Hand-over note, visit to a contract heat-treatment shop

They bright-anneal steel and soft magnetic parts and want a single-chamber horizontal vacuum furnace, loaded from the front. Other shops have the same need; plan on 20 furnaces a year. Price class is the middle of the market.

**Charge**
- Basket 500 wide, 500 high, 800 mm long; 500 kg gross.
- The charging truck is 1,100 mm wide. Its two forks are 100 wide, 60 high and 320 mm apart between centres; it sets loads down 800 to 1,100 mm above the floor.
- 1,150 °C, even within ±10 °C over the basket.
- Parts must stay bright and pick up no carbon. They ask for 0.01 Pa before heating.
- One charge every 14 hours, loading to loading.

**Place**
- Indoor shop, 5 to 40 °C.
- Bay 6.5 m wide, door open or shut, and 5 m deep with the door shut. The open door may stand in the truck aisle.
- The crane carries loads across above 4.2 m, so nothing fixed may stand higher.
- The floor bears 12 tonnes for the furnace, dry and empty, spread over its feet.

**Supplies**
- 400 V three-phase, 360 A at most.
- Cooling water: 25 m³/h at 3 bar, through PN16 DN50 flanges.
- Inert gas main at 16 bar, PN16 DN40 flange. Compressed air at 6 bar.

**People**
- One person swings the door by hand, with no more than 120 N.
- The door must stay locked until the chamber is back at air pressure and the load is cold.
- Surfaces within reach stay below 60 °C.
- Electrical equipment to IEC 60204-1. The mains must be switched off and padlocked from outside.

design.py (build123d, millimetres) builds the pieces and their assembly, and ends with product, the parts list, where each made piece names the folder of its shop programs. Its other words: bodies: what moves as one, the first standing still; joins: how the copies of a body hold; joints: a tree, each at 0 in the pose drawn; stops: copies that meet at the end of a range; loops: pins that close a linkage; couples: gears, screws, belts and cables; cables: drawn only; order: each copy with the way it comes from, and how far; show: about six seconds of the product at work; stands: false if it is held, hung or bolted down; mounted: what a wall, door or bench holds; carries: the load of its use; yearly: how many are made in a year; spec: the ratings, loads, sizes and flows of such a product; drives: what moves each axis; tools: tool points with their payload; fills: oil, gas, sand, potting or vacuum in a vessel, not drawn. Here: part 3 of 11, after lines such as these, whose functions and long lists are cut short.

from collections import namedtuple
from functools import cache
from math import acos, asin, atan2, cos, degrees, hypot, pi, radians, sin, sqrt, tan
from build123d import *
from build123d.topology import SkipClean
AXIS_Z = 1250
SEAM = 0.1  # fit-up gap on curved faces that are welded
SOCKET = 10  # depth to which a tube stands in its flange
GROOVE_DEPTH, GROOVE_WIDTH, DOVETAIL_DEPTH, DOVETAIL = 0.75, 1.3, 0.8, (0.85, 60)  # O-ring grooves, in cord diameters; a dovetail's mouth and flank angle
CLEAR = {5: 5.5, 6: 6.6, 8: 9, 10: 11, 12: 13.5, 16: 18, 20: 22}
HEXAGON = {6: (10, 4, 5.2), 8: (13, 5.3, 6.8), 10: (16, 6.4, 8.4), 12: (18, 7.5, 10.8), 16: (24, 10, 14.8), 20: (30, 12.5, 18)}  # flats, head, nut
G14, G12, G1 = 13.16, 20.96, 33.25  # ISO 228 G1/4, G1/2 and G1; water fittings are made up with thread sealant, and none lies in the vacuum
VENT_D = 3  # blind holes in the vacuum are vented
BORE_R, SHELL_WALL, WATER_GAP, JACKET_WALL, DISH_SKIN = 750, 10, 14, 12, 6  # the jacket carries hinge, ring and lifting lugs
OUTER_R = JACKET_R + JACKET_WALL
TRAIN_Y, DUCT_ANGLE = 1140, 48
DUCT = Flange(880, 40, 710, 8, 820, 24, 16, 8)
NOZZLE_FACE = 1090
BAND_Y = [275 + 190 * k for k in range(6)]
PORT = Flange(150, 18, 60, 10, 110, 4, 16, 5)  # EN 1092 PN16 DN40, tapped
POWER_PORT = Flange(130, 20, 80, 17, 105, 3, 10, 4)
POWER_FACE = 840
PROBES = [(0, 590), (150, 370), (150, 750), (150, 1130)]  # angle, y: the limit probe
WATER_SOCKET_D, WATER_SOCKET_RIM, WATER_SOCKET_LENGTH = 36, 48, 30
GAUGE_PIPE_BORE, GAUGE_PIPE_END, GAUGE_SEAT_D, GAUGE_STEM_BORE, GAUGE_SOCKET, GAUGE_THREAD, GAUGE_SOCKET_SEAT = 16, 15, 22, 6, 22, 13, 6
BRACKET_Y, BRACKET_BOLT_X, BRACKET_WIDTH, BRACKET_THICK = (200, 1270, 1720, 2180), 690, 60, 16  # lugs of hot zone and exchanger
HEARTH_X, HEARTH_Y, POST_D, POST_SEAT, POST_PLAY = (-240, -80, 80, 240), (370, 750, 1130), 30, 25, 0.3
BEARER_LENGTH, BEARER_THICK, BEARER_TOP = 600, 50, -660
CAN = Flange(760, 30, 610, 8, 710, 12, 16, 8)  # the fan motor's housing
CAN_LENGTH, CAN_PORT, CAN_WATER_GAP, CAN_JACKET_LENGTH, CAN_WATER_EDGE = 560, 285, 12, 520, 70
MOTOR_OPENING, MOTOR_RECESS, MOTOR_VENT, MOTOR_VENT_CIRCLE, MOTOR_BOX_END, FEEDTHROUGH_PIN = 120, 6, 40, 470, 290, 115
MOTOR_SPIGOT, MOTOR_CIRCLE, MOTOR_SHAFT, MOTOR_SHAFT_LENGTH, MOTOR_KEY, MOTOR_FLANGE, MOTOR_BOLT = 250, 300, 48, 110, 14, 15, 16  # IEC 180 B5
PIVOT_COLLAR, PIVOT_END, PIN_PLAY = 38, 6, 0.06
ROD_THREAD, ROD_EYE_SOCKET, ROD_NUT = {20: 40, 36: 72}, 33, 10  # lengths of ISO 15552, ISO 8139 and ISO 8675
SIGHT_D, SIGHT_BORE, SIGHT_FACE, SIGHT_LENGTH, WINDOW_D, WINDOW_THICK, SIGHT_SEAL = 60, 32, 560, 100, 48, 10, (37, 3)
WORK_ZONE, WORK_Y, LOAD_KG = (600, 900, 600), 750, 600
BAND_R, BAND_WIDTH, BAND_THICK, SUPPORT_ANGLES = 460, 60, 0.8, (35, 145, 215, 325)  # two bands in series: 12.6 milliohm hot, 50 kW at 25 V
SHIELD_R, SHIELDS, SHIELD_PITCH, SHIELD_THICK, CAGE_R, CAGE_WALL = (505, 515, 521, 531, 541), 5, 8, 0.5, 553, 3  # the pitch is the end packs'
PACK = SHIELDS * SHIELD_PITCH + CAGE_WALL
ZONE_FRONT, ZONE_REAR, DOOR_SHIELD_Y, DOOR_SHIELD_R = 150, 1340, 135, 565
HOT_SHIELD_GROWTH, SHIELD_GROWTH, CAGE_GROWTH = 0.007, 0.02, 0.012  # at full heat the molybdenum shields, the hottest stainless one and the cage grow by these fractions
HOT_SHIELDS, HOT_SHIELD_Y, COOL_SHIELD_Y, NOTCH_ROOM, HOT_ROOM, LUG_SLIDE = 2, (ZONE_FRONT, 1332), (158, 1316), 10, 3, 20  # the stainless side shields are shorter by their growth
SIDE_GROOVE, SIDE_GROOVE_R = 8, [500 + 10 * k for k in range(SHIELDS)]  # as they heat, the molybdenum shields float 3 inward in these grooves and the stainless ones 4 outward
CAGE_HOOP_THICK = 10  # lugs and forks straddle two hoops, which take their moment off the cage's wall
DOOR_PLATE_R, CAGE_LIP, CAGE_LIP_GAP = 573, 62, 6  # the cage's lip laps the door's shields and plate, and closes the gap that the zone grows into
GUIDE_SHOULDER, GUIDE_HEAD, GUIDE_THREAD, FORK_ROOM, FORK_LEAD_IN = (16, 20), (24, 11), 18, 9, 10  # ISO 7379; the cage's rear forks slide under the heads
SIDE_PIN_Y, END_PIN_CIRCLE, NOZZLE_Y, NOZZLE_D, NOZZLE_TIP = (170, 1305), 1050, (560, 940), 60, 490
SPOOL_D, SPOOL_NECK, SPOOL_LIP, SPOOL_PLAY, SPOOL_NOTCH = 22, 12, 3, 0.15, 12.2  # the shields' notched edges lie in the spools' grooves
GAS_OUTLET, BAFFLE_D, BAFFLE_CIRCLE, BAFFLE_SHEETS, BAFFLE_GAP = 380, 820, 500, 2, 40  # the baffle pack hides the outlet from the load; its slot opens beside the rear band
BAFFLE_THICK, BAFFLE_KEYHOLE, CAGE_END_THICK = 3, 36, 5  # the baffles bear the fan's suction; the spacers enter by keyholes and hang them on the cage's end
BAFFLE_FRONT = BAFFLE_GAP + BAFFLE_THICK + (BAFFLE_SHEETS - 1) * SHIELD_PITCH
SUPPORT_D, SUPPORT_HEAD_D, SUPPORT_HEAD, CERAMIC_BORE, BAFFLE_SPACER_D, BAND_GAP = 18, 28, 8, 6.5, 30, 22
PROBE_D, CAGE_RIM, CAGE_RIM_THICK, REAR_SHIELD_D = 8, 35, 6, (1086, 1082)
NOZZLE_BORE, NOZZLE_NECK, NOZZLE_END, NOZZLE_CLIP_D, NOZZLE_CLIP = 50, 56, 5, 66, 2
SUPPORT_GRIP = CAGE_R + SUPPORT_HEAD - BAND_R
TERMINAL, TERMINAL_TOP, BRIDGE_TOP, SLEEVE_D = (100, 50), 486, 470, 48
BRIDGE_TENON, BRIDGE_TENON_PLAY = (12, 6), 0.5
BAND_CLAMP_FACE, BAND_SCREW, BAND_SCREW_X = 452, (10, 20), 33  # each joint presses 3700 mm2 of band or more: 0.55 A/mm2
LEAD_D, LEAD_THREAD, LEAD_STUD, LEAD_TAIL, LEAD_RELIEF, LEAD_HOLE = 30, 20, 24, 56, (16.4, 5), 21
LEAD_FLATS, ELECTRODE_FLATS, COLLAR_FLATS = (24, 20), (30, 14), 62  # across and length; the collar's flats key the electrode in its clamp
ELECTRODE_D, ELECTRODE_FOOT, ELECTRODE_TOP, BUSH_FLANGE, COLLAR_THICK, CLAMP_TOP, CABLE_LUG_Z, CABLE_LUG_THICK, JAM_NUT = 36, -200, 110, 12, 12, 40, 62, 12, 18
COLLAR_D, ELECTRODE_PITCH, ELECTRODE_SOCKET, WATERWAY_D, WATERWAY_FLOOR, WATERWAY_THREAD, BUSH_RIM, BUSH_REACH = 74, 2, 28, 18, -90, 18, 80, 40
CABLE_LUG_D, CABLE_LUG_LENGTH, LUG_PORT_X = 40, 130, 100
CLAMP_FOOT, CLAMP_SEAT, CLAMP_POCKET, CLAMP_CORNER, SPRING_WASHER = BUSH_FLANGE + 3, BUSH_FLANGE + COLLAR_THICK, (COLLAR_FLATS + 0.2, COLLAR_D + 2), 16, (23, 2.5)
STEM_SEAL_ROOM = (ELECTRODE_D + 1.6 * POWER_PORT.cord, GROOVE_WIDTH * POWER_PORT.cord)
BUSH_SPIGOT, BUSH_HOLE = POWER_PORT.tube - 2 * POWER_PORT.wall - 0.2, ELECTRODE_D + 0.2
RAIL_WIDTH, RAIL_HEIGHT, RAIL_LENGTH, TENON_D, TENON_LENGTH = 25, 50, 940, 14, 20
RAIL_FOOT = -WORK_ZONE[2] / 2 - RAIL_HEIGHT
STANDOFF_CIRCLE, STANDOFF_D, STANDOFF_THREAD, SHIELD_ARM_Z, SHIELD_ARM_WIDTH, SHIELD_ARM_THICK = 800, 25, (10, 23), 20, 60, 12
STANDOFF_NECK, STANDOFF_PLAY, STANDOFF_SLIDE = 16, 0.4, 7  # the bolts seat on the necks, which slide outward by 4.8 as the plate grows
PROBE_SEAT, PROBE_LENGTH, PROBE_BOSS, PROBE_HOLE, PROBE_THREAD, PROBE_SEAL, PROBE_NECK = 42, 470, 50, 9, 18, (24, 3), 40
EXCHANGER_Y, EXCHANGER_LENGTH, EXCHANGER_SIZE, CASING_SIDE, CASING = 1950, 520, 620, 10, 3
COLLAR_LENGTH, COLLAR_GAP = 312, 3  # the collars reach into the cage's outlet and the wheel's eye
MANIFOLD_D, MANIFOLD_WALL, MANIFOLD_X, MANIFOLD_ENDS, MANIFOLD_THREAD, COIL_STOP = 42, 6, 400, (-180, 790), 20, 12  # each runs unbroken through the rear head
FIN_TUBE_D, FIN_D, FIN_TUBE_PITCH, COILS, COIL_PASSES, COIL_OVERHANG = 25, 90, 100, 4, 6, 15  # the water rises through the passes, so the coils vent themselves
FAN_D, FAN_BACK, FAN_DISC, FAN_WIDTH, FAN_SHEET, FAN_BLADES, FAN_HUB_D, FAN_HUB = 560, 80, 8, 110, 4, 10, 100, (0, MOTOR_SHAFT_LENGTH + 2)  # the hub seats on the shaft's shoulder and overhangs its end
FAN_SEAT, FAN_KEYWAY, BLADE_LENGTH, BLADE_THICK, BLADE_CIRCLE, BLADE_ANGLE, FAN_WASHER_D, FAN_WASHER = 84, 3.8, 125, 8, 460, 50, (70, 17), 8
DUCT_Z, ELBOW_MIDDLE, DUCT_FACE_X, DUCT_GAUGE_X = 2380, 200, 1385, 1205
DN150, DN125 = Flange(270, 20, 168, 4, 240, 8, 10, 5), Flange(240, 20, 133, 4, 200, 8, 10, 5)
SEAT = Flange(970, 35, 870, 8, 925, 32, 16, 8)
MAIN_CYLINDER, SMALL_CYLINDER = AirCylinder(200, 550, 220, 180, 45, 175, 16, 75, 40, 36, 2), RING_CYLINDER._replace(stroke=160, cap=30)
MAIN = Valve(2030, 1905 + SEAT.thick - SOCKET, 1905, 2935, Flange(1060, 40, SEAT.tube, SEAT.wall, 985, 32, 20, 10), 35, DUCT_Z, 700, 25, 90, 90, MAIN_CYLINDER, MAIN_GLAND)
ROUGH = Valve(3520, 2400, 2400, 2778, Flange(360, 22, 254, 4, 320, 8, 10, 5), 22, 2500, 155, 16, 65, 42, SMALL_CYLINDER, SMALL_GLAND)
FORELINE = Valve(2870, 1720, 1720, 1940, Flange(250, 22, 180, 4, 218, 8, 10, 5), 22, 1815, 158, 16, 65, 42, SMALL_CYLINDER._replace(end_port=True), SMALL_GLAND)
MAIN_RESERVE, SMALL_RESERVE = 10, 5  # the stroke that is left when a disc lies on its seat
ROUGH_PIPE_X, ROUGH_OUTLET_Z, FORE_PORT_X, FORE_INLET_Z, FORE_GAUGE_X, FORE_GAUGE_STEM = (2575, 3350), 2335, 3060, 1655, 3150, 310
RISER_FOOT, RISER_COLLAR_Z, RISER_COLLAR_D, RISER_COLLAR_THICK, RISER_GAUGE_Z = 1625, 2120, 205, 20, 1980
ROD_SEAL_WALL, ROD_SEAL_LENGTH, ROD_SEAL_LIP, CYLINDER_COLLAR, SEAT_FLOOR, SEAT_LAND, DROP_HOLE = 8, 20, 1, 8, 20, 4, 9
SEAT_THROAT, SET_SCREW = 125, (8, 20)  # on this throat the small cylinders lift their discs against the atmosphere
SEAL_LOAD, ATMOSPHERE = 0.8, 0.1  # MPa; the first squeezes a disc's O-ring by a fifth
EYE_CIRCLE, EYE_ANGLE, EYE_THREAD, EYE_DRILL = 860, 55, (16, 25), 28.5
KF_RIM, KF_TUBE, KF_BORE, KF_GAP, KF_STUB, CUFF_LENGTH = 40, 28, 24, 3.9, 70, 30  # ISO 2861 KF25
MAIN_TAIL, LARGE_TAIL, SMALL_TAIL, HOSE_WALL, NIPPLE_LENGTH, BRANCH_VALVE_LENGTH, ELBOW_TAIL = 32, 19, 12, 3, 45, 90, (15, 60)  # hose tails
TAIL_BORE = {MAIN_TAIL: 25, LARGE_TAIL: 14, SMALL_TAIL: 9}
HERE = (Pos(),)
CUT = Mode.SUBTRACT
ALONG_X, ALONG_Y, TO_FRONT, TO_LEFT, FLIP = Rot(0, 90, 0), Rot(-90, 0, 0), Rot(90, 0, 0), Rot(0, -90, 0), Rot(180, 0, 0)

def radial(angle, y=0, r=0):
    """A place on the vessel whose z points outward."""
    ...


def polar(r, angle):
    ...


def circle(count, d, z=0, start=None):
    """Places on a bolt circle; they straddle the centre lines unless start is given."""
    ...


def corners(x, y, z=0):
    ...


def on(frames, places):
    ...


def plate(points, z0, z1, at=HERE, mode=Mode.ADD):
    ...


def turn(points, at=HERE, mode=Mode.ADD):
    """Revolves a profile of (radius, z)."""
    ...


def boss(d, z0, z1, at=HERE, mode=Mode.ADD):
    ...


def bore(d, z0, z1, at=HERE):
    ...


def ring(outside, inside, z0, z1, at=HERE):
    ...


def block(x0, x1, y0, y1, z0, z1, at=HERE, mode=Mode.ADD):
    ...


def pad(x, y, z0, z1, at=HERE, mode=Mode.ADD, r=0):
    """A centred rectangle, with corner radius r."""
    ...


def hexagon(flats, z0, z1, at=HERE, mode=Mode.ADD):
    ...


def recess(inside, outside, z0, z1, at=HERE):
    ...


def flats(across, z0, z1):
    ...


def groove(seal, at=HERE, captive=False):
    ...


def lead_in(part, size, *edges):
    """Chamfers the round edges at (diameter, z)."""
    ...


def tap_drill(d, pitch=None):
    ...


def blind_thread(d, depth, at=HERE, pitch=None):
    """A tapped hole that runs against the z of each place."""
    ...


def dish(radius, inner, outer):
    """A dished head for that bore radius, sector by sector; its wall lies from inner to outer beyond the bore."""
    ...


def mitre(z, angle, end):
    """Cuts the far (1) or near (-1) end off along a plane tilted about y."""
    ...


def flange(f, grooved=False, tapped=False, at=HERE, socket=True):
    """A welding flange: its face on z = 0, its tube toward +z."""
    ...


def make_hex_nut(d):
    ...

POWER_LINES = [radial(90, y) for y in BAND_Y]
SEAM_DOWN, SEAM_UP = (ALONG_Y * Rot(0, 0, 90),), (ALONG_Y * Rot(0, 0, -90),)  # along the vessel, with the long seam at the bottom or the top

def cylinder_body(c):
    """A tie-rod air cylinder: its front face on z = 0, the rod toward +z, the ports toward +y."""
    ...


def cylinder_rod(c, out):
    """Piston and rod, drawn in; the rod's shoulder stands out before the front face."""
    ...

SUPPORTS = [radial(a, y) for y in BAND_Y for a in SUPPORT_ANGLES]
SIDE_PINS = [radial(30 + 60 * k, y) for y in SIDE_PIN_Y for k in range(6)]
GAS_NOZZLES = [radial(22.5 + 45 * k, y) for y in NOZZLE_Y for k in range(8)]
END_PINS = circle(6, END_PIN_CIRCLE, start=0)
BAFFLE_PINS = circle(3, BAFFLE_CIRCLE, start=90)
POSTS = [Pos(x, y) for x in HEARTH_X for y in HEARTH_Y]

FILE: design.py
BAND_SCREWS, BAND_JOINTS = [Pos(s * BAND_SCREW_X, 0) for s in (-1, 1)], (90, 270)
BRIDGE_SCREWS = corners(2 * BAND_SCREW_X, BAND_Y[1] - BAND_Y[0])
BRIDGES = [radial(270, (a + b) / 2) for a, b in zip(BAND_Y[::2], BAND_Y[1::2])]
LAYERS = [Pos(0, 0, k * SHIELD_PITCH) for k in range(SHIELDS + 1)]
CAGE_END = ZONE_REAR + PACK - CAGE_WALL
ZONE_SEAMS, BAND_SEAM = [ALONG_Y * Rot(0, 0, a) for a in (8, 180)], ALONG_Y * Rot(0, 0, -90)  # the shields' seams lie right and left by turns


def zone_wall(r, thick, ends, seam, growth):
    """A rolled wall of the hot zone, with room for its growth past what the vessel carries. The cage stands still at its middle, and takes the shields along at the third band."""
    drift = lambda y: abs(growth * (y - BAND_Y[2]) + CAGE_GROWTH * (BAND_Y[2] - WORK_Y))
    ring(2 * (r + thick), 2 * r, *ends, [seam])
    for d, places in ((SLEEVE_D, POWER_LINES), (PROBE_D, [radial(*p) for p in PROBES])):
        for place in places:
            bore(d + round(2 * (drift(place.position.Y) + HOT_ROOM)), r - 25, r + 25, [place])
    for x, y, _ in (post.position for post in POSTS):
        slant = asin(x / r)
        bore(round((POST_D + 2 * (hypot(growth * x, drift(y)) + HOT_ROOM)) / cos(slant) + thick * abs(tan(slant))), r - 25, r + 25, [radial(270 + degrees(slant), y)])


def notches(z0, z1, at):
    half = SPOOL_NOTCH / 2
    block(-half - NOTCH_ROOM, 50, -half, half, z0, z1, at, CUT)


def side_shield(layer):
    """Its notches keep it centred on the spools' necks as it grows; its other openings also allow for a cage at only half its heat."""
    r = SHIELD_R[layer]
    ends, growth, creep = (HOT_SHIELD_Y, HOT_SHIELD_GROWTH, HOT_SHIELD_GROWTH) if layer < HOT_SHIELDS else (COOL_SHIELD_Y, SHIELD_GROWTH, SHIELD_GROWTH - CAGE_GROWTH / 2)
    with BuildPart() as part:
        zone_wall(r, SHIELD_THICK, ends, ZONE_SEAMS[layer % 2], growth)
        for d, places in ((SUPPORT_D, SUPPORTS), (SUPPORT_HEAD_D, BRIDGES), (NOZZLE_D, GAS_NOZZLES)):
            for y in sorted({round(place.position.Y) for place in places}):
                bore(d + 0.5 + round(2 * creep * abs(y - BAND_Y[2])), r - 25, r + 25, [place for place in places if round(place.position.Y) == y])
        notches(r - 5, r + 5, on(SIDE_PINS[:6], [Rot(0, 0, -90)]) + on(SIDE_PINS[6:], [Rot(0, 0, 90)]))
    return part.part


@cache
def make_first_shield():
    return side_shield(0)


@cache
def make_second_shield():
    return side_shield(1)


@cache
def make_third_shield():
    return side_shield(2)


@cache
def make_fourth_shield():
    return side_shield(3)


@cache
def make_fifth_shield():
    return side_shield(4)


@cache
def make_cage():
    with BuildPart() as part:
        zone_wall(CAGE_R - CAGE_WALL, CAGE_WALL, (ZONE_FRONT, CAGE_END), ZONE_SEAMS[0], CAGE_GROWTH)
        for d, places in ((CLEAR[6], SIDE_PINS), (SUPPORT_D + 0.5, SUPPORTS + BRIDGES), (NOZZLE_NECK + 0.5, GAS_NOZZLES)):
            bore(d, CAGE_R - 25, CAGE_R + 5, places)
    return part.part


@cache
def make_cage_rim():
    with BuildPart() as part:
        ring(2 * (CAGE_R + CAGE_RIM), 2 * (CAGE_R + SEAM), 0, CAGE_RIM_THICK)
    return part.part


@cache
def make_cage_hoop():
    with BuildPart() as part:
        ring(2 * (CAGE_R + CAGE_RIM), 2 * (CAGE_R + SEAM), -CAGE_HOOP_THICK / 2, CAGE_HOOP_THICK / 2)
    return part.part


def on_cage(d):
    """The radius at which a flat shoulder of that diameter meets the cage's inside."""
    return sqrt((CAGE_R - CAGE_WALL) ** 2 - (d / 2) ** 2)


CAGE_LIP_R = DOOR_PLATE_R + CAGE_LIP_GAP


@cache
def make_cage_lip():
    with BuildPart() as part:
        ring(2 * (CAGE_LIP_R + CAGE_WALL), 2 * CAGE_LIP_R, 0, CAGE_LIP)
    return part.part


def pin_openings(thick):
    if thick == SHIELD_THICK:
        notches(0, thick, END_PINS)
    else:
        bore(CLEAR[6], 0, thick, END_PINS)


def rear_disc(d, thick):
    with BuildPart() as part:
        ring(d, GAS_OUTLET, 0, thick)
        pin_openings(thick)
        bore(BAFFLE_SPACER_D + round((2 * SHIELD_GROWTH - CAGE_GROWTH) * BAFFLE_CIRCLE / 2) if thick == SHIELD_THICK else CLEAR[6], 0, thick, BAFFLE_PINS)
    return part.part


def door_disc(thick, r=DOOR_SHIELD_R):
    with BuildPart() as part:
        ring(2 * r, SIGHT_BORE, 0, thick)
        pin_openings(thick)
    return part.part


@cache
def make_cage_end():
    return rear_disc(2 * CAGE_R, CAGE_END_THICK)


@cache
def make_rear_hot_shield():
    return rear_disc(REAR_SHIELD_D[0], SHIELD_THICK)


@cache
def make_rear_cool_shield():
    return rear_disc(REAR_SHIELD_D[1], SHIELD_THICK)


@cache
def make_door_hot_shield():
    return door_disc(SHIELD_THICK)


@cache
def make_door_cool_shield():
    return door_disc(SHIELD_THICK)


@cache
def make_door_shield_plate():
    return door_disc(CAGE_WALL, DOOR_PLATE_R)


@cache
def make_shield_arm():
    with BuildPart() as part:
        block((STANDOFF_CIRCLE - SHIELD_ARM_WIDTH) / 2, OUTER_R, -SHIELD_ARM_WIDTH / 2, SHIELD_ARM_WIDTH / 2, 0, SHIELD_ARM_THICK)
        boss(2 * (BORE_R - SEAM), 0, SHIELD_ARM_THICK, [Rot(0, 0, 90)], Mode.INTERSECT)
        with BuildSketch(), Locations(((STANDOFF_CIRCLE + STANDOFF_SLIDE) / 2 - 1, 0)):
            SlotCenterToCenter(STANDOFF_SLIDE, STANDOFF_NECK + STANDOFF_PLAY)
        extrude(amount=SHIELD_ARM_THICK, mode=CUT)
    return part.part


STANDOFF_TOP = SHIELD_ARM_THICK + STANDOFF_PLAY
STANDOFF_VENT = Pos(0, STANDOFF_D / 2, STANDOFF_TOP - STANDOFF_THREAD[1] - 2) * ALONG_Y


@cache
def make_shield_standoff():
    with BuildPart() as part:
        boss(STANDOFF_D, PACK - DOOR_SHIELD_Y - SHIELD_ARM_Z, 0)
        boss(STANDOFF_NECK, 0, STANDOFF_TOP)
        lead_in(part, 0.5, (STANDOFF_NECK, STANDOFF_TOP))
        blind_thread(*STANDOFF_THREAD, [Pos(0, 0, STANDOFF_TOP)])
        bore(VENT_D, -STANDOFF_D / 2, 0, [STANDOFF_VENT])
    return part.part


@cache
def make_outlet_baffle():
    with BuildPart() as part:
        boss(BAFFLE_D, 0, BAFFLE_THICK)
        with BuildSketch(), Locations(*on(BAFFLE_PINS, [Pos((BAFFLE_KEYHOLE - HOT_ROOM) / 2, 0)])):
            SlotCenterToCenter(BAFFLE_KEYHOLE + HOT_ROOM, SPOOL_NOTCH)
        extrude(amount=BAFFLE_THICK, mode=CUT)
        bore(BAFFLE_SPACER_D + 1, 0, BAFFLE_THICK, on(BAFFLE_PINS, [Pos(BAFFLE_KEYHOLE, 0)]))
    return part.part


@cache
def make_baffle_spacer():
    with BuildPart() as part:
        ring(BAFFLE_SPACER_D, CERAMIC_BORE, -SPOOL_LIP, BAFFLE_FRONT + PACK - CAGE_WALL)
        recess(SPOOL_NECK, BAFFLE_SPACER_D + 1, -SPOOL_PLAY, BAFFLE_THICK + SPOOL_PLAY, LAYERS[:BAFFLE_SHEETS])
    return part.part


@cache
def make_shield_spool():
    with BuildPart() as part:
        ring(SPOOL_D, CERAMIC_BORE, -SPOOL_LIP, PACK - CAGE_WALL)
        recess(SPOOL_NECK, SPOOL_D + 1, -SPOOL_PLAY, SHIELD_THICK + SPOOL_PLAY, LAYERS[:SHIELDS])
    return part.part


@cache
def make_side_spool():
    with BuildPart() as part:
        ring(SPOOL_D, CERAMIC_BORE, SIDE_GROOVE_R[0] - SPOOL_LIP, on_cage(SPOOL_D))
        recess(SPOOL_NECK, SPOOL_D + 1, 0, SIDE_GROOVE, [Pos(0, 0, r) for r in SIDE_GROOVE_R])
    return part.part


def cheese_bolt(d, length):
    """A molybdenum bolt whose shank points to +z."""
    with BuildPart() as part:
        boss(d + 6, -3, 0)
        boss(d, 0, length)
        pad(d + 6, 1.6, -3, -1.5, mode=CUT)
    return part.part


@cache
def make_shield_pin():
    return cheese_bolt(6, 65)


@cache
def make_heater_bolt():
    return cheese_bolt(6, 110)


@cache
def make_hot_nut():
    return make_hex_nut(6)


def carrying_lug(x):
    with BuildPart() as part:
        block(x, BRACKET_BOLT_X + BRACKET_WIDTH / 2, -BRACKET_WIDTH / 2, BRACKET_WIDTH / 2, 0, BRACKET_THICK)
        bore(CLEAR[12], 0, BRACKET_THICK, [Pos(BRACKET_BOLT_X, 0)])
    return part.part


def hoop_slot():
    block(0, CAGE_R + CAGE_RIM, -CAGE_HOOP_THICK / 2 - SEAM, CAGE_HOOP_THICK / 2 + SEAM, -BRACKET_THICK, BRACKET_THICK, mode=CUT)


@cache
def make_cage_lug():
    """Its slot points to the cage's middle, and its bolt is only snug, so that the cage can grow."""
    with BuildPart() as part:
        add(carrying_lug(CAGE_R))
        hoop_slot()
        with BuildSketch(), Locations((BRACKET_BOLT_X, 0)):
            SlotCenterToCenter(LUG_SLIDE, CLEAR[12] + 0.5, rotation=45)
        extrude(amount=BRACKET_THICK, mode=CUT)
    return part.part


@cache
def make_cage_fork():
    """Cold, its outer prong centres the cage on the guide screw; the slot leaves room for the growth outward and rearward."""
    half, r = BRACKET_WIDTH / 2, GUIDE_SHOULDER[0] / 2 + 0.5
    inner, outer, floor = BRACKET_BOLT_X - r - FORK_ROOM, BRACKET_BOLT_X + r, -r - FORK_ROOM
    with BuildPart() as part:
        plate([(CAGE_R, -half), (BRACKET_BOLT_X + half, -half), (BRACKET_BOLT_X + half, half), (outer + FORK_LEAD_IN, half), (outer, half - 2 * FORK_LEAD_IN),
               (outer, floor, r), (inner, floor, r), (inner, half), (CAGE_R, half)], -BRACKET_THICK / 2, BRACKET_THICK / 2)
        hoop_slot()
    return part.part


@cache
def make_guide_screw():
    (d, length), (head, height) = GUIDE_SHOULDER, GUIDE_HEAD
    with BuildPart() as part:
        boss(12, -GUIDE_THREAD, 0)
        boss(d, 0, length)
        boss(head, length, length + height)
        hexagon(8, length + height / 2, length + height, mode=CUT)
    return part.part


NOZZLE_GROOVE = (NOZZLE_NECK - NOZZLE_CLIP, CAGE_R - 0.05, CAGE_R + NOZZLE_CLIP + 0.2)


@cache
def make_gas_nozzle():
    """Shoulder and clip hold it on the cage's wall, clear of the shields."""
    with BuildPart() as part:
        boss(NOZZLE_D, NOZZLE_TIP, on_cage(NOZZLE_D))
        ring(NOZZLE_NECK, NOZZLE_BORE, NOZZLE_TIP, CAGE_R + NOZZLE_END)
        lead_in(part, 1.5, (NOZZLE_BORE, CAGE_R + NOZZLE_END))
        recess(NOZZLE_GROOVE[0], NOZZLE_D, *NOZZLE_GROOVE[1:])
    return part.part


@cache
def make_nozzle_clip():
    with BuildPart() as part:
        ring(NOZZLE_CLIP_D, NOZZLE_GROOVE[0], 0, NOZZLE_CLIP)
        block(0, NOZZLE_D, -2, 2, 0, NOZZLE_CLIP, mode=CUT)
    return part.part


@cache
def make_heater_band():
    with BuildPart() as part:
        ring(2 * (BAND_R + BAND_THICK), 2 * BAND_R, -BAND_WIDTH / 2, BAND_WIDTH / 2, [BAND_SEAM])
        pad(BAND_GAP, BAND_WIDTH, 0, CAGE_R, mode=CUT)
        bore(CLEAR[6], BAND_R - 5, BAND_R + 5, [radial(a) for a in SUPPORT_ANGLES])
        bore(CLEAR[BAND_SCREW[0]], BAND_R - 5, BAND_R + 5, [radial(a + s * degrees(asin(BAND_SCREW_X / BAND_R))) for a in BAND_JOINTS for s in (-1, 1)])
    return part.part


@cache
def make_heater_insulator():
    """It sleeves the live bolt through all shields, and its head keeps the nut off the cage."""
    with BuildPart() as part:
        boss(SUPPORT_D, BAND_THICK, SUPPORT_GRIP)
        boss(SUPPORT_HEAD_D, SUPPORT_GRIP - SUPPORT_HEAD, SUPPORT_GRIP)
        bore(CERAMIC_BORE, 0, SUPPORT_GRIP)
    return part.part


@cache
def make_heater_terminal():
    with BuildPart() as part:
        pad(*TERMINAL, BAND_R - 10, TERMINAL_TOP)
        bore(2 * (BAND_R + BAND_THICK), -BAND_WIDTH, BAND_WIDTH, SEAM_DOWN)
        bore(BAND_SCREW[0], BAND_R - 5, TERMINAL_TOP, BAND_SCREWS)
        bore(LEAD_HOLE, BAND_R - 5, TERMINAL_TOP)
    return part.part


@cache
def make_heater_bridge():
    pitch = BAND_Y[1] - BAND_Y[0]
    with BuildPart() as part:
        pad(TERMINAL[0], pitch + TERMINAL[1], BAND_R - 10, BRIDGE_TOP)
        bore(2 * (BAND_R + BAND_THICK), -pitch, pitch, SEAM_DOWN)
        bore(BAND_SCREW[0], BAND_R - 5, BRIDGE_TOP, BRIDGE_SCREWS)
        bore(BRIDGE_TENON[0] + BRIDGE_TENON_PLAY, BAND_R - 5, BRIDGE_TOP)
    return part.part


@cache
def make_bridge_post():
    """It stands in the cage and carries a bridge, so that the bands bear only their own weight."""
    with BuildPart() as part:
        boss(SUPPORT_HEAD_D, BRIDGE_TOP, on_cage(SUPPORT_HEAD_D))
        boss(SUPPORT_D, BRIDGE_TOP, CAGE_R + SUPPORT_HEAD)
        boss(BRIDGE_TENON[0], BRIDGE_TOP - BRIDGE_TENON[1], BRIDGE_TOP)
        lead_in(part, 1, (BRIDGE_TENON[0], BRIDGE_TOP - BRIDGE_TENON[1]), (SUPPORT_D, CAGE_R + SUPPORT_HEAD))
    return part.part


@cache
def make_band_clamp():
    """It presses the band into a terminal or a bridge; at a terminal the lead rod passes its middle."""
    with BuildPart() as part:
        pad(*TERMINAL, BAND_CLAMP_FACE, BAND_R + 1)
        boss(2 * BAND_R, -BAND_WIDTH, BAND_WIDTH, SEAM_DOWN, Mode.INTERSECT)
        bore(CLEAR[BAND_SCREW[0]], BAND_CLAMP_FACE, BAND_R + 1, BAND_SCREWS)
        bore(LEAD_HOLE, BAND_CLAMP_FACE, BAND_R + 1)
    return part.part


LEAD_LENGTH = POWER_FACE + ELECTRODE_FOOT - TERMINAL_TOP
LEAD_FLATS_Z = LEAD_LENGTH - 2 * LEAD_FLATS[1]


@cache
def make_lead_rod():
    with BuildPart() as part:
        boss(LEAD_THREAD, -LEAD_TAIL, LEAD_LENGTH + LEAD_STUD)
        boss(LEAD_D, 0, LEAD_LENGTH)
        lead_in(part, 2, (LEAD_THREAD, -LEAD_TAIL), (LEAD_THREAD, LEAD_LENGTH + LEAD_STUD))
        recess(LEAD_RELIEF[0], LEAD_D, 0, LEAD_RELIEF[1], [FLIP, Pos(0, 0, LEAD_LENGTH)])
        flats(LEAD_FLATS[0], LEAD_FLATS_Z, LEAD_FLATS_Z + LEAD_FLATS[1])
    return part.part


@cache
def make_lead_sleeve():
    with BuildPart() as part:
        ring(SLEEVE_D, LEAD_D + 1, 0, LEAD_LENGTH - 0.3)
    return part.part


ELECTRODE_VENT = Pos(0, ELECTRODE_D / 2, ELECTRODE_FOOT + ELECTRODE_SOCKET + 5) * ALONG_Y


@cache
def make_electrode():
    with BuildPart() as part:
        boss(ELECTRODE_D, ELECTRODE_FOOT, ELECTRODE_TOP)
        boss(COLLAR_D, BUSH_FLANGE, CLAMP_SEAT)
        flats(COLLAR_FLATS, BUSH_FLANGE, CLAMP_SEAT)
        lead_in(part, 1.5, (ELECTRODE_D, ELECTRODE_FOOT), (ELECTRODE_D, ELECTRODE_TOP))
        blind_thread(LEAD_THREAD, ELECTRODE_SOCKET, [Pos(0, 0, ELECTRODE_FOOT) * FLIP])
        bore(VENT_D, -ELECTRODE_D / 2, 0, [ELECTRODE_VENT])
        bore(WATERWAY_D, WATERWAY_FLOOR, ELECTRODE_TOP)
        blind_thread(G12, WATERWAY_THREAD, [Pos(0, 0, ELECTRODE_TOP)])
        flats(ELECTRODE_FLATS[0], ELECTRODE_TOP - ELECTRODE_FLATS[1], ELECTRODE_TOP)
    return part.part


@cache
def make_electrode_bush():
    """Its ground flange takes the clamp's load; the O-ring in its mouth seals on the electrode's stem."""
    with BuildPart() as part:
        boss(BUSH_SPIGOT, -BUSH_REACH, 0)
        boss(BUSH_RIM, 0, BUSH_FLANGE)
        bore(BUSH_HOLE, -BUSH_REACH, BUSH_FLANGE)
        bore(STEM_SEAL_ROOM[0], BUSH_FLANGE - STEM_SEAL_ROOM[1], BUSH_FLANGE)
        lead_in(part, 1, (BUSH_SPIGOT, -BUSH_REACH), (BUSH_RIM, 0), (BUSH_RIM, BUSH_FLANGE))
        lead_in(part, 0.5, (STEM_SEAL_ROOM[0], BUSH_FLANGE))
    return part.part


@cache
def make_electrode_clamp():
    """It insulates the electrode from the bolts, and its pocket keeps it from turning."""
    with BuildPart() as part:
        ring(POWER_PORT.rim, ELECTRODE_D + 1, CLAMP_FOOT, CLAMP_TOP)
        pad(*CLAMP_POCKET, CLAMP_FOOT, CLAMP_SEAT, mode=CUT, r=CLAMP_CORNER)
        bore(CLEAR[POWER_PORT.bolt], CLAMP_FOOT, CLAMP_TOP, circle(POWER_PORT.count, POWER_PORT.circle))
    return part.part


@cache
def make_electrode_bolt():
    d, (rim, thick) = POWER_PORT.bolt, SPRING_WASHER
    with BuildPart() as part:
        boss(rim, 0, thick)  # DIN 6796, drawn flat
        hexagon(HEXAGON[d][0], thick, thick + HEXAGON[d][1])
        boss(d, thick - 60, 0)
    return part.part


@cache
def make_electrode_nut():
    with BuildPart() as part:
        hexagon(55, 0, JAM_NUT)
        bore(ELECTRODE_D, 0, JAM_NUT)
    return part.part


LUG_BARREL, LUG_PORT = Pos(0, 0, CABLE_LUG_THICK / 2) * TO_LEFT, Pos(-LUG_PORT_X, 0, (CABLE_LUG_THICK + CABLE_LUG_D) / 2)

@cache
def make_cable_lug():
    with BuildPart() as part:
        plate([(32, -32, 20), (32, 32, 20), (-80, 32, 10), (-80, -32, 10)], 0, CABLE_LUG_THICK)
        boss(CABLE_LUG_D, 70, CABLE_LUG_LENGTH, [LUG_BARREL])
        boss(20, -10, 0.5, [LUG_PORT])
        bore(ELECTRODE_D + 1, 0, CABLE_LUG_THICK)
        bore(SMALL_TAIL, 90, CABLE_LUG_LENGTH, [LUG_BARREL])  # the water's way into the cable
        bore(TAIL_BORE[SMALL_TAIL], -CABLE_LUG_D / 2, 0.5, [LUG_PORT])
    return part.part


HEAD_TAILS = [Pos(0, 0, 10) * ALONG_X, Pos(0, 0, 26) * TO_LEFT]


@cache
def make_water_head():
    with BuildPart() as part:
        hexagon(30, 0, 36, [Rot(0, 0, 30)])
        boss(G12, -14, 0)
        boss(10, -185, 0)  # dip tube
        boss(SMALL_TAIL, 0, NIPPLE_LENGTH, HEAD_TAILS)
        bore(8, -185, 31)
        recess(10, 16, -14, 15)
        bore(7, 6.5, NIPPLE_LENGTH, HEAD_TAILS[:1])
        bore(7, 0, NIPPLE_LENGTH, HEAD_TAILS[1:])
    return part.part


POST_FOOT, TENON_RELIEF, MORTISE_DEPTH = BEARER_TOP - POST_SEAT - RAIL_FOOT, (TENON_D - 1, 0, 2), TENON_LENGTH + 2
MORTISE_Y, MORTISE_LENGTH = [y - WORK_Y for y in HEARTH_Y[::2]], TENON_D + 6


@cache
def make_hearth_post():
    with BuildPart() as part:
        boss(POST_D, POST_FOOT, 0)
        boss(TENON_D - POST_PLAY, 0, TENON_LENGTH)
        lead_in(part, 1.5, (POST_D, POST_FOOT), (TENON_D - POST_PLAY, TENON_LENGTH))
        recess(TENON_RELIEF[0], POST_D, *TENON_RELIEF[1:])
    return part.part


@cache
def make_hearth_rail():
    with BuildPart() as part:
        pad(RAIL_WIDTH, RAIL_LENGTH, 0, RAIL_HEIGHT)
        bore(TENON_D, 0, MORTISE_DEPTH)
        with BuildSketch(), Locations(*[(0, y) for y in MORTISE_Y]):
            SlotOverall(MORTISE_LENGTH, TENON_D, rotation=90)  # the rail grows from its middle post
        extrude(amount=MORTISE_DEPTH, mode=CUT)
    return part.part


def port_cover():
    boss(PORT.rim, 0, PORT.thick)
    bore(CLEAR[PORT.bolt], 0, PORT.thick, circle(PORT.count, PORT.circle))


@cache
def make_probe_flange():
    with BuildPart() as part:
        port_cover()
        ring(PROBE_BOSS, PROBE_HOLE, 0, PROBE_SEAT)
        lead_in(part, 1, (PORT.rim, 0), (PORT.rim, PORT.thick), (PROBE_BOSS, PROBE_SEAT))
        blind_thread(G12, PROBE_THREAD, [Pos(0, 0, PROBE_SEAT)])
        groove(PROBE_SEAL, [Pos(0, 0, PROBE_SEAT)])
    return part.part


@cache
def make_thermocouple():
    with BuildPart() as part:
        boss(PROBE_D, -PROBE_LENGTH, 0)
        boss(G12, -14, 0)
        boss(36, 0, 3)
        hexagon(27, 0, 12)
        turn([(0, 12), (9, 12), (9, 30), (22, 36), (22, 85, 8), (0, 85)])
    return part.part


GAS_INLET = Pos(-125, 0, 135) * TO_LEFT


@cache
def make_gas_valve():
    with BuildPart() as part:
        port_cover()
        turn([(0, 0), (32, 0), (32, 180), (42, 185), (42, 270, 8), (0, 270)])
        boss(48, -125, 0, [GAS_INLET])
        boss(150, -18, -2, [GAS_INLET])  # PN16 DN40
        boss(88, -2, 0, [GAS_INLET])
        bore(18, -18, 0, on([GAS_INLET], circle(4, 110)))
        bore(42, 0, 165)
        bore(40, -125, 0, [GAS_INLET])
    return part.part


@cache
def make_relief_valve():
    with BuildPart() as part:
        port_cover()
        turn([(0, 0), (30, 0), (30, 50), (40, 60), (40, 120), (26, 135), (26, 230), (14, 240), (14, 270), (0, 270)])
        boss(56, 0, 80, [Pos(0, 0, 90) * TO_LEFT])
        bore(48, 30, 80, [Pos(0, 0, 90) * TO_LEFT])
        bore(40, 0, 55)
    return part.part


# Gas cooling
CASING_WIDTH, COLLAR_BORE = EXCHANGER_SIZE - 2 * CASING_SIDE, GAS_OUTLET - 2 * (COLLAR_GAP + CASING)
COIL_Y, PASS_Z = ([(k - (count - 1) / 2) * FIN_TUBE_PITCH for k in range(count)] for count in (COILS, COIL_PASSES))
MANIFOLD_HOLES = [Pos(-MANIFOLD_D / 2, 0, y) * TO_LEFT for y in COIL_Y]


@cache
def make_casing_side():
    with BuildPart() as part:
        pad(EXCHANGER_LENGTH, EXCHANGER_SIZE, 0, CASING_SIDE)
        pad(COILS * FIN_TUBE_PITCH, COIL_PASSES * FIN_TUBE_PITCH, 0, CASING_SIDE, mode=CUT)
    return part.part


@cache
def make_cooling_coil():
    """One tube, bent to and fro; it slides in its two end plates."""
    crown, end = EXCHANGER_SIZE / 2 + COIL_OVERHANG, MANIFOLD_X - COIL_STOP
    turns = [end, *[crown * (-1) ** k for k in range(1, COIL_PASSES)], end]
    with BuildPart() as part:
        with BuildLine(Plane.XZ) as course:
            for k, z in enumerate(PASS_Z):
                run = Line((turns[k], z), (turns[k + 1], z))
                if k < COIL_PASSES - 1:
                    TangentArc(run @ 1, (turns[k + 1], PASS_Z[k + 1]), tangent=run % 1)
        with BuildSketch(Plane.YZ.offset(end)), Locations((0, PASS_Z[0])):
            Circle(FIN_TUBE_D / 2 - SEAM)
        sweep(path=course.line)
        for side in (ALONG_X, TO_LEFT):
            pad(COIL_PASSES * FIN_TUBE_PITCH - 2 * SEAM, FIN_TUBE_PITCH - 2 * SEAM, CASING_WIDTH / 2 + CASING, EXCHANGER_SIZE / 2 - CASING, [side])
        boss(FIN_D, -2.5, 2.5, [Pos(70 * k, 0, z) * ALONG_X for k in range(-4, 5) for z in PASS_Z])
        with BuildSketch(Plane.YZ.offset(end)), Locations((0, PASS_Z[0])):
            Circle(FIN_TUBE_D / 2 - 1.5)
        sweep(path=course.line, mode=CUT)
    return part.part


@cache
def make_coil_manifold():
    with BuildPart() as part:
        ring(MANIFOLD_D, MANIFOLD_D - 2 * MANIFOLD_WALL, *MANIFOLD_ENDS)
        lead_in(part, 1.5, (MANIFOLD_D, MANIFOLD_ENDS[1]))
        blind_thread(G1, MANIFOLD_THREAD, [Pos(0, 0, MANIFOLD_ENDS[1])])
        bore(FIN_TUBE_D, -MANIFOLD_D / 2, 0, MANIFOLD_HOLES)
    return part.part


@cache
def make_manifold_cap():
    with BuildPart() as part:
        boss(MANIFOLD_D - MANIFOLD_WALL, -MANIFOLD_WALL, 0)
    return part.part


@cache
def make_casing_plate():
    with BuildPart() as part:
        pad(CASING_WIDTH, EXCHANGER_LENGTH - 2 * CASING, -CASING, 0)
    return part.part


@cache
def make_casing_end():
    with BuildPart() as part:
        pad(CASING_WIDTH, EXCHANGER_SIZE, -CASING, 0)
        bore(COLLAR_BORE, -CASING, 0)
    return part.part


@cache
def make_gas_collar():
    with BuildPart() as part:
        ring(COLLAR_BORE + 2 * CASING, COLLAR_BORE, 0, COLLAR_LENGTH)
    return part.part


@cache
def make_exchanger_lug():
    return carrying_lug(EXCHANGER_SIZE / 2)


@cache
def make_fan_hub():
    with BuildPart() as part:
        boss(FAN_HUB_D, FAN_HUB[0], FAN_BACK)
        boss(FAN_SEAT, FAN_BACK, FAN_HUB[1])
        bore(MOTOR_SHAFT, *FAN_HUB)
        lead_in(part, 1, (FAN_HUB_D, FAN_HUB[0]), (FAN_SEAT, FAN_HUB[1]), *[(MOTOR_SHAFT, z) for z in FAN_HUB])
        block(0, MOTOR_SHAFT / 2 + FAN_KEYWAY, -MOTOR_KEY / 2, MOTOR_KEY / 2, *FAN_HUB, mode=CUT)  # DIN 6885
    return part.part


@cache
def make_fan_disc():
    with BuildPart() as part:
        ring(FAN_D, FAN_SEAT + 2 * SEAM, 0, FAN_DISC)
    return part.part


@cache
def make_fan_shroud():
    with BuildPart() as part:
        ring(FAN_D, GAS_OUTLET, 0, FAN_SHEET)
    return part.part


@cache
def make_fan_blade():
    with BuildPart() as part:
        pad(BLADE_LENGTH, FAN_WIDTH, -BLADE_THICK / 2, BLADE_THICK / 2)
    return part.part


@cache
def make_fan_washer():
    with BuildPart() as part:
        ring(*FAN_WASHER_D, 0, FAN_WASHER)
    return part.part


@cache
def make_flange_bolt(d, length):
    rim = d + 1.25
    with BuildPart() as part:
        hexagon(HEXAGON[d][0], 0, 0.9 * d)
        turn([(0, -length), (d / 2, -length), (d / 2, 0), (rim, 0), (rim, 0.15 * d), (0.7 * d, 0.3 * d), (0, 0.3 * d)])
    return part.part


@cache
def make_fan_motor():
    with BuildPart() as part:
        turn([(0, 5), (MOTOR_SPIGOT / 2 - 0.02, 5), (MOTOR_SPIGOT / 2 - 0.02, 0), (175, 0), (175, -MOTOR_FLANGE), (126, -MOTOR_FLANGE), (126, -90), (155, -100), (155, -480), (177, -480), (177, -600, 40), (0, -600)])
        block(150, 177, -3, 3, -470, -110, circle(24, 0))
        block(-80, 80, 150, 265, -MOTOR_BOX_END, -130)
        ring(70, 36, -8, 8, [Pos(0, 185, -340) * ALONG_X])  # lifting eye
        bore(18.5, -MOTOR_FLANGE, 0, circle(4, MOTOR_CIRCLE))
        bore(MOTOR_SPIGOT - 30, -4, 5)
        bore(55.1, -520, 5)
        bore(171, -421, -159)
    return part.part


@cache
def make_fan_motor_shaft():
    with BuildPart() as part:
        boss(55, -519.9, 0)
        boss(170, -420, -160)
        boss(MOTOR_SHAFT, 0, MOTOR_SHAFT_LENGTH)
        block(0, MOTOR_SHAFT / 2 + 3.5, -MOTOR_KEY / 2, MOTOR_KEY / 2, 15, MOTOR_SHAFT_LENGTH - 5)
        bore(16, MOTOR_SHAFT_LENGTH - 36, MOTOR_SHAFT_LENGTH)
    return part.part


@cache
def make_can_flange():
    with BuildPart() as part:
        flange(CAN)
    return part.part


@cache
def make_can_shell():
    with BuildPart() as part:
        ring(CAN.tube, CAN.tube - 2 * CAN.wall, 0, CAN_LENGTH)
    return part.part


CAN_JACKET_R = CAN.tube / 2 + CAN_WATER_GAP
CAN_WATER = [Pos(0, 0, z) * side * Pos(0, 0, CAN_JACKET_R) for z, side in ((CAN_WATER_EDGE, ALONG_Y), (CAN_JACKET_LENGTH - CAN_WATER_EDGE, TO_FRONT))]  # in below, out above


@cache
def make_can_jacket():
    with BuildPart() as part:
        ring(2 * (CAN_JACKET_R + DISH_SKIN), 2 * CAN_JACKET_R, 0, CAN_JACKET_LENGTH)
        bore(WATER_SOCKET_D + 2 * SEAM, -DISH_SKIN, 2 * DISH_SKIN, CAN_WATER)
    return part.part


@cache
def make_can_jacket_ring():
    with BuildPart() as part:
        ring(2 * (CAN_JACKET_R + DISH_SKIN), CAN.tube + 2 * SEAM, 0, DISH_SKIN)
    return part.part


@cache
def make_can_dish():
    with SkipClean(), BuildPart() as part:
        dish(CAN.tube / 2 - CAN.wall, 0, CAN.wall)
        bore(PORT.tube + 2 * SEAM, 0, CAN.tube)
    return part.part


POWER_PINS, SIGNAL_PINS = circle(3, 24), circle(3, 28, start=0)


@cache
def make_motor_feedthrough():
    with BuildPart() as part:
        port_cover()
        boss(70, 0, 80)
        boss(8, -FEEDTHROUGH_PIN, 0, POWER_PINS)
        boss(3, -FEEDTHROUGH_PIN, 0, SIGNAL_PINS)
    return part.part


# Vacuum train
ELBOW_TURN = DUCT_ANGLE / 2
ELBOW_REACH = ELBOW_MIDDLE / 2 / cos(radians(ELBOW_TURN))
ELBOW_X = (DUCT_Z - AXIS_Z) / tan(radians(DUCT_ANGLE)) + ELBOW_REACH
IN_FLANGE = DUCT.thick - SOCKET
LOWER_DUCT = (DUCT_Z - AXIS_Z) / sin(radians(DUCT_ANGLE)) - ELBOW_REACH - NOZZLE_FACE - IN_FLANGE
DUCT_GAUGE = Pos(0, 0, DUCT_GAUGE_X - ELBOW_X) * TO_LEFT


def pipe(f, z0, z1, at=HERE):
    ring(f.tube, f.tube - 2 * f.wall, z0, z1, at)


@cache
def make_lower_duct():
    with BuildPart() as part:
        pipe(DUCT, 0, LOWER_DUCT + 100)
        mitre(LOWER_DUCT, ELBOW_TURN / 2, 1)
    return part.part


@cache
def make_middle_duct():
    with BuildPart() as part:
        pipe(DUCT, -100, ELBOW_MIDDLE + 100)
        mitre(0, -ELBOW_TURN / 2, -1)
        mitre(ELBOW_MIDDLE, ELBOW_TURN / 2, 1)
    return part.part


@cache
def make_upper_duct():
    with BuildPart() as part:
        pipe(DUCT, -100, DUCT_FACE_X - IN_FLANGE - ELBOW_X)
        mitre(0, -ELBOW_TURN / 2, -1)
        bore(KF_TUBE + 2 * SEAM, 0, DUCT.tube, [DUCT_GAUGE])
    return part.part


def flange_piece(f, **kind):
    with BuildPart() as part:
        flange(f, **kind)
    return part.part


@cache
def make_duct_flange():
    return flange_piece(DUCT)


@cache
def make_duct_seal_flange():
    return flange_piece(DUCT, grooved=True)


@cache
def make_nozzle_flange():
    return flange_piece(DUCT, grooved=True, tapped=True)


@cache
def make_main_top_flange():
    return flange_piece(MAIN.lid, grooved=True, tapped=True)


@cache
def make_main_foot_flange():
    return flange_piece(SEAT)


@cache
def make_roughing_top_flange():
    return flange_piece(ROUGH.lid, grooved=True, tapped=True)


@cache
def make_foreline_top_flange():
    return flange_piece(FORELINE.lid, grooved=True, tapped=True)


@cache
def make_line_flange():
    return flange_piece(DN125)


@cache
def make_line_seal_flange():
    return flange_piece(DN125, grooved=True, tapped=True)


@cache
def make_riser_flange():
    return flange_piece(DN150)


@cache
def make_riser_seal_flange():
    return flange_piece(DN150, grooved=True, tapped=True)


def branch(f, main, reach):
    """A branch, coped to the bore of its main pipe; reach is from that pipe's axis to the flange's face."""
    with BuildPart() as part:
        pipe(f, 0, reach - f.thick + SOCKET, [ALONG_X])
        bore(main.tube - 2 * main.wall, -f.tube, f.tube, [Rot(0, 0, 180)])
    return part.part


@cache
def make_main_inlet():
    return branch(DUCT, MAIN.lid, MAIN.x - DUCT_FACE_X)


@cache
def make_main_branch():
    return branch(DN125, MAIN.lid, ROUGH_PIPE_X[0] - MAIN.x)


@cache
def make_roughing_branch():
    return branch(DN125, ROUGH.lid, ROUGH.x - ROUGH_PIPE_X[1])


@cache
def make_foreline_branch():
    return branch(DN125, FORELINE.lid, FORE_PORT_X - FORELINE.x)


@cache
def make_riser_branch():
    with BuildPart() as part:
        add(branch(DN125, DN150, ROUGH.x - FORE_PORT_X))
        bore(GAUGE_STEM_BORE, 0, DN125.tube, [Pos(ROUGH.x - FORE_GAUGE_X, 0)])
    return part.part


def opening(d, z, side):
    """Diameter and place of the hole in which a branch is welded."""
    return d + 2 * SEAM, Pos(0, 0, z) * side


BODY_SEAM = Rot(0, 0, 60)
BODY_OPENINGS = {
    MAIN: [opening(DUCT.tube, DUCT_Z - MAIN.foot, TO_LEFT), opening(DN125.tube, ROUGH.port - MAIN.foot, ALONG_X), opening(KF_TUBE, DUCT_Z - MAIN.foot, ALONG_Y)],
    ROUGH: [opening(DN125.tube, ROUGH.port - ROUGH.foot, TO_LEFT)],
    FORELINE: [opening(DN125.tube, FORELINE.port - FORELINE.foot, ALONG_X)]}
RISER_OPENINGS = [opening(DN125.tube, FORELINE.port - RISER_FOOT, TO_LEFT), opening(KF_TUBE, RISER_GAUGE_Z - RISER_FOOT, ALONG_Y)]


def valve_body(v):
    with BuildPart() as part:
        pipe(v.lid, 0, v.top - v.lid.thick + SOCKET - v.foot, [BODY_SEAM])
        for d, place in BODY_OPENINGS[v]:
            bore(d, 0, v.lid.tube, [place])
    return part.part


@cache
def make_main_body():
    return valve_body(MAIN)


@cache
def make_roughing_body():
    return valve_body(ROUGH)


@cache
def make_foreline_body():
    return valve_body(FORELINE)


def gland_bolts(g, z=0):
    return circle(g.count, g.circle, z, g.start)


def gland_thread(g):
    return g.bolt, 1.5 * g.bolt


def valve_lid(v, eyes=()):
    with BuildPart() as part:
        ring(v.lid.rim, v.gland.spigot, 0, v.cover)
        lead_in(part, 1, (v.gland.spigot, v.cover))
        bore(CLEAR[v.lid.bolt], 0, v.cover, circle(v.lid.count, v.lid.circle))
        blind_thread(*gland_thread(v.gland), gland_bolts(v.gland, v.cover))
        for eye in eyes:
            bore(EYE_THREAD[0], -EYE_THREAD[1], 0, [eye])
            bore(tap_drill(EYE_THREAD[0]), -EYE_DRILL, 0, [eye])
    return part.part


LID_EYES = circle(2, EYE_CIRCLE, MAIN.cover, EYE_ANGLE)


@cache
def make_main_lid():
    return valve_lid(MAIN, LID_EYES)


@cache
def make_roughing_lid():
    return valve_lid(ROUGH)


@cache
def make_foreline_lid():
    return valve_lid(FORELINE)


@cache
def make_eye_bolt():
    with BuildPart() as part:
        boss(16, -22, 0)
        boss(35, 0, 13)
        with Locations(Pos(0, 0, 36) * TO_FRONT):
            Torus(24.5, 7)
    return part.part


def gland_bores(v):
    """Diameter and ends of the seats for guide bush, rod, rod seal and the cylinder's collar."""
    g, c = v.gland, v.cylinder
    steps = [-g.pilot, g.bush[1] - g.pilot, g.thick - CYLINDER_COLLAR - ROD_SEAL_LENGTH, g.thick - CYLINDER_COLLAR - 0.5, g.thick]
    return list(zip((g.bush[0], c.rod + 1, c.rod + 2 * ROD_SEAL_WALL, c.collar + 0.1), steps, steps[1:]))


def screw_pockets(v):
    """Diameter and depth of the counterbores for the cylinder's screws."""
    return HEXAGON[v.cylinder.screw][0] + 2, v.gland.thick - 2 * v.cylinder.screw


def gland(v):
    g, c = v.gland, v.cylinder
    bush, _, seal, collar = gland_bores(v)
    pocket, depth = screw_pockets(v)
    with BuildPart() as part:
        boss(g.d, 0, g.thick)
        boss(g.spigot - 0.1, -g.pilot, 0)
        for seat in gland_bores(v):
            bore(*seat)
        lead_in(part, 1, (g.spigot - 0.1, -g.pilot), bush[:2], seal[::2], collar[::2])
        groove(g.seal, [FLIP])
        bore(CLEAR[g.bolt], 0, g.thick, gland_bolts(g))
        bore(CLEAR[c.screw], 0, g.thick, corners(c.screws, c.screws))
        bore(pocket, 0, depth, corners(c.screws, c.screws))
    return part.part


@cache
def make_main_gland():
    return gland(MAIN)


@cache
def make_small_gland():
    return gland(ROUGH)


def rod_seal(c):
    """Two lips that press on the rod, with grease between them."""
    r = c.rod / 2
    half = [(r + ROD_SEAL_WALL, 0), (r + 0.5, 0), (r - ROD_SEAL_LIP, -2), (r - ROD_SEAL_LIP, -6), (r + 1.5, -8)]
    with BuildPart() as part:
        turn(half + [(x, -ROD_SEAL_LENGTH - z) for x, z in half[::-1]])
    return part.part


@cache
def make_main_rod_seal():
    return rod_seal(MAIN_CYLINDER)


@cache
def make_small_rod_seal():
    return rod_seal(SMALL_CYLINDER)


@cache
def make_rod_bush(v):
    with BuildPart() as part:
        ring(v.gland.bush[0], v.cylinder.rod + PIN_PLAY, 0, v.gland.bush[1])
    return part.part


def disc_seal(v):
    return (v.disc - 45, 10) if v is MAIN else (v.disc - 22, 5)


def valve_load(v):
    """The main valve moves only under vacuum and squeezes its seal; the small ones lift against the atmosphere."""
    d, cord = sum(disc_seal(v)), disc_seal(v)[1]
    return round(SEAL_LOAD * cord * pi * d if v is MAIN else max(SEAL_LOAD * cord * pi * d, ATMOSPHERE * pi * d ** 2 / 4))


def valve_lift(v):
    return v.cylinder.stroke - (MAIN_RESERVE if v is MAIN else SMALL_RESERVE)


def rod_out(v):
    return v.top + v.cover + v.gland.thick - v.seat - v.disc_thick - v.hub_height - valve_lift(v)


def drop_hole(v):
    """Where the dovetail opens to vent the groove and lift out the seal."""
    return Pos(*polar(sum(disc_seal(v)) / 2, 45)) * FLIP


def disc(v):
    boss(v.disc, 0, v.disc_thick)
    groove(disc_seal(v), [FLIP], captive=True)
    if v is not MAIN:
        bore(DROP_HOLE, -DOVETAIL_DEPTH * disc_seal(v)[1], 0, [drop_hole(v)])


def rod_socket(v):
    return v.cylinder.thread, ROD_THREAD[v.cylinder.thread] + 4


def hub_vent(v):
    return Pos(0, v.hub / 2, v.disc_thick + v.hub_height - ROD_THREAD[v.cylinder.thread]) * ALONG_Y


def hub_lock(v):
    """The mouth of the hole whose set screw keeps the disc from turning off its rod."""
    return Pos(v.hub / 2, 0, v.disc_thick + v.hub_height - v.cylinder.thread / 2) * ALONG_X


def hub_wall(v):
    return (v.hub - v.cylinder.thread) / 2


@cache
def make_set_screw():
    d, length = SET_SCREW
    with BuildPart() as part:
        turn([(0, -length), (d / 2 - 0.6, -length), (d / 2, 0.6 - length), (d / 2, 0), (0, 0)])
        hexagon(d / 2, -d, 0, mode=CUT)
    return part.part


def disc_hub(v):
    top = v.disc_thick + v.hub_height
    boss(v.hub, v.disc_thick, top)
    blind_thread(*rod_socket(v), [Pos(0, 0, top)], v.cylinder.pitch)
    bore(VENT_D, -v.hub / 2, 0, [hub_vent(v)])
    bore(SET_SCREW[0], -hub_wall(v) - 3, 0, [hub_lock(v)])


@cache
def make_main_disc():
    with BuildPart() as part:
        disc(MAIN)
    return part.part


@cache
def make_main_disc_hub():
    with BuildPart() as part:
        disc_hub(MAIN)
    return part.part


@cache
def make_roughing_disc():
    with BuildPart() as part:
        disc(ROUGH)
        disc_hub(ROUGH)
    return part.part


@cache
def make_foreline_disc():
    with BuildPart() as part:
        disc(FORELINE)
        disc_hub(FORELINE)
    return part.part


@cache
def make_main_cylinder():
    with BuildPart() as part:
        cylinder_body(MAIN_CYLINDER)
    return part.part


@cache
def make_roughing_cylinder():
    with BuildPart() as part:
        cylinder_body(SMALL_CYLINDER)
    return part.part


@cache
def make_foreline_cylinder():
    with BuildPart() as part:
        cylinder_body(FORELINE.cylinder)
    return part.part


def valve_rod(v):
    with BuildPart() as part:
        cylinder_rod(v.cylinder, rod_out(v))
    return part.part


@cache
def make_main_rod():
    return valve_rod(MAIN)


@cache
def make_roughing_rod():
    return valve_rod(ROUGH)


@cache
def make_foreline_rod():
    return valve_rod(FORELINE)
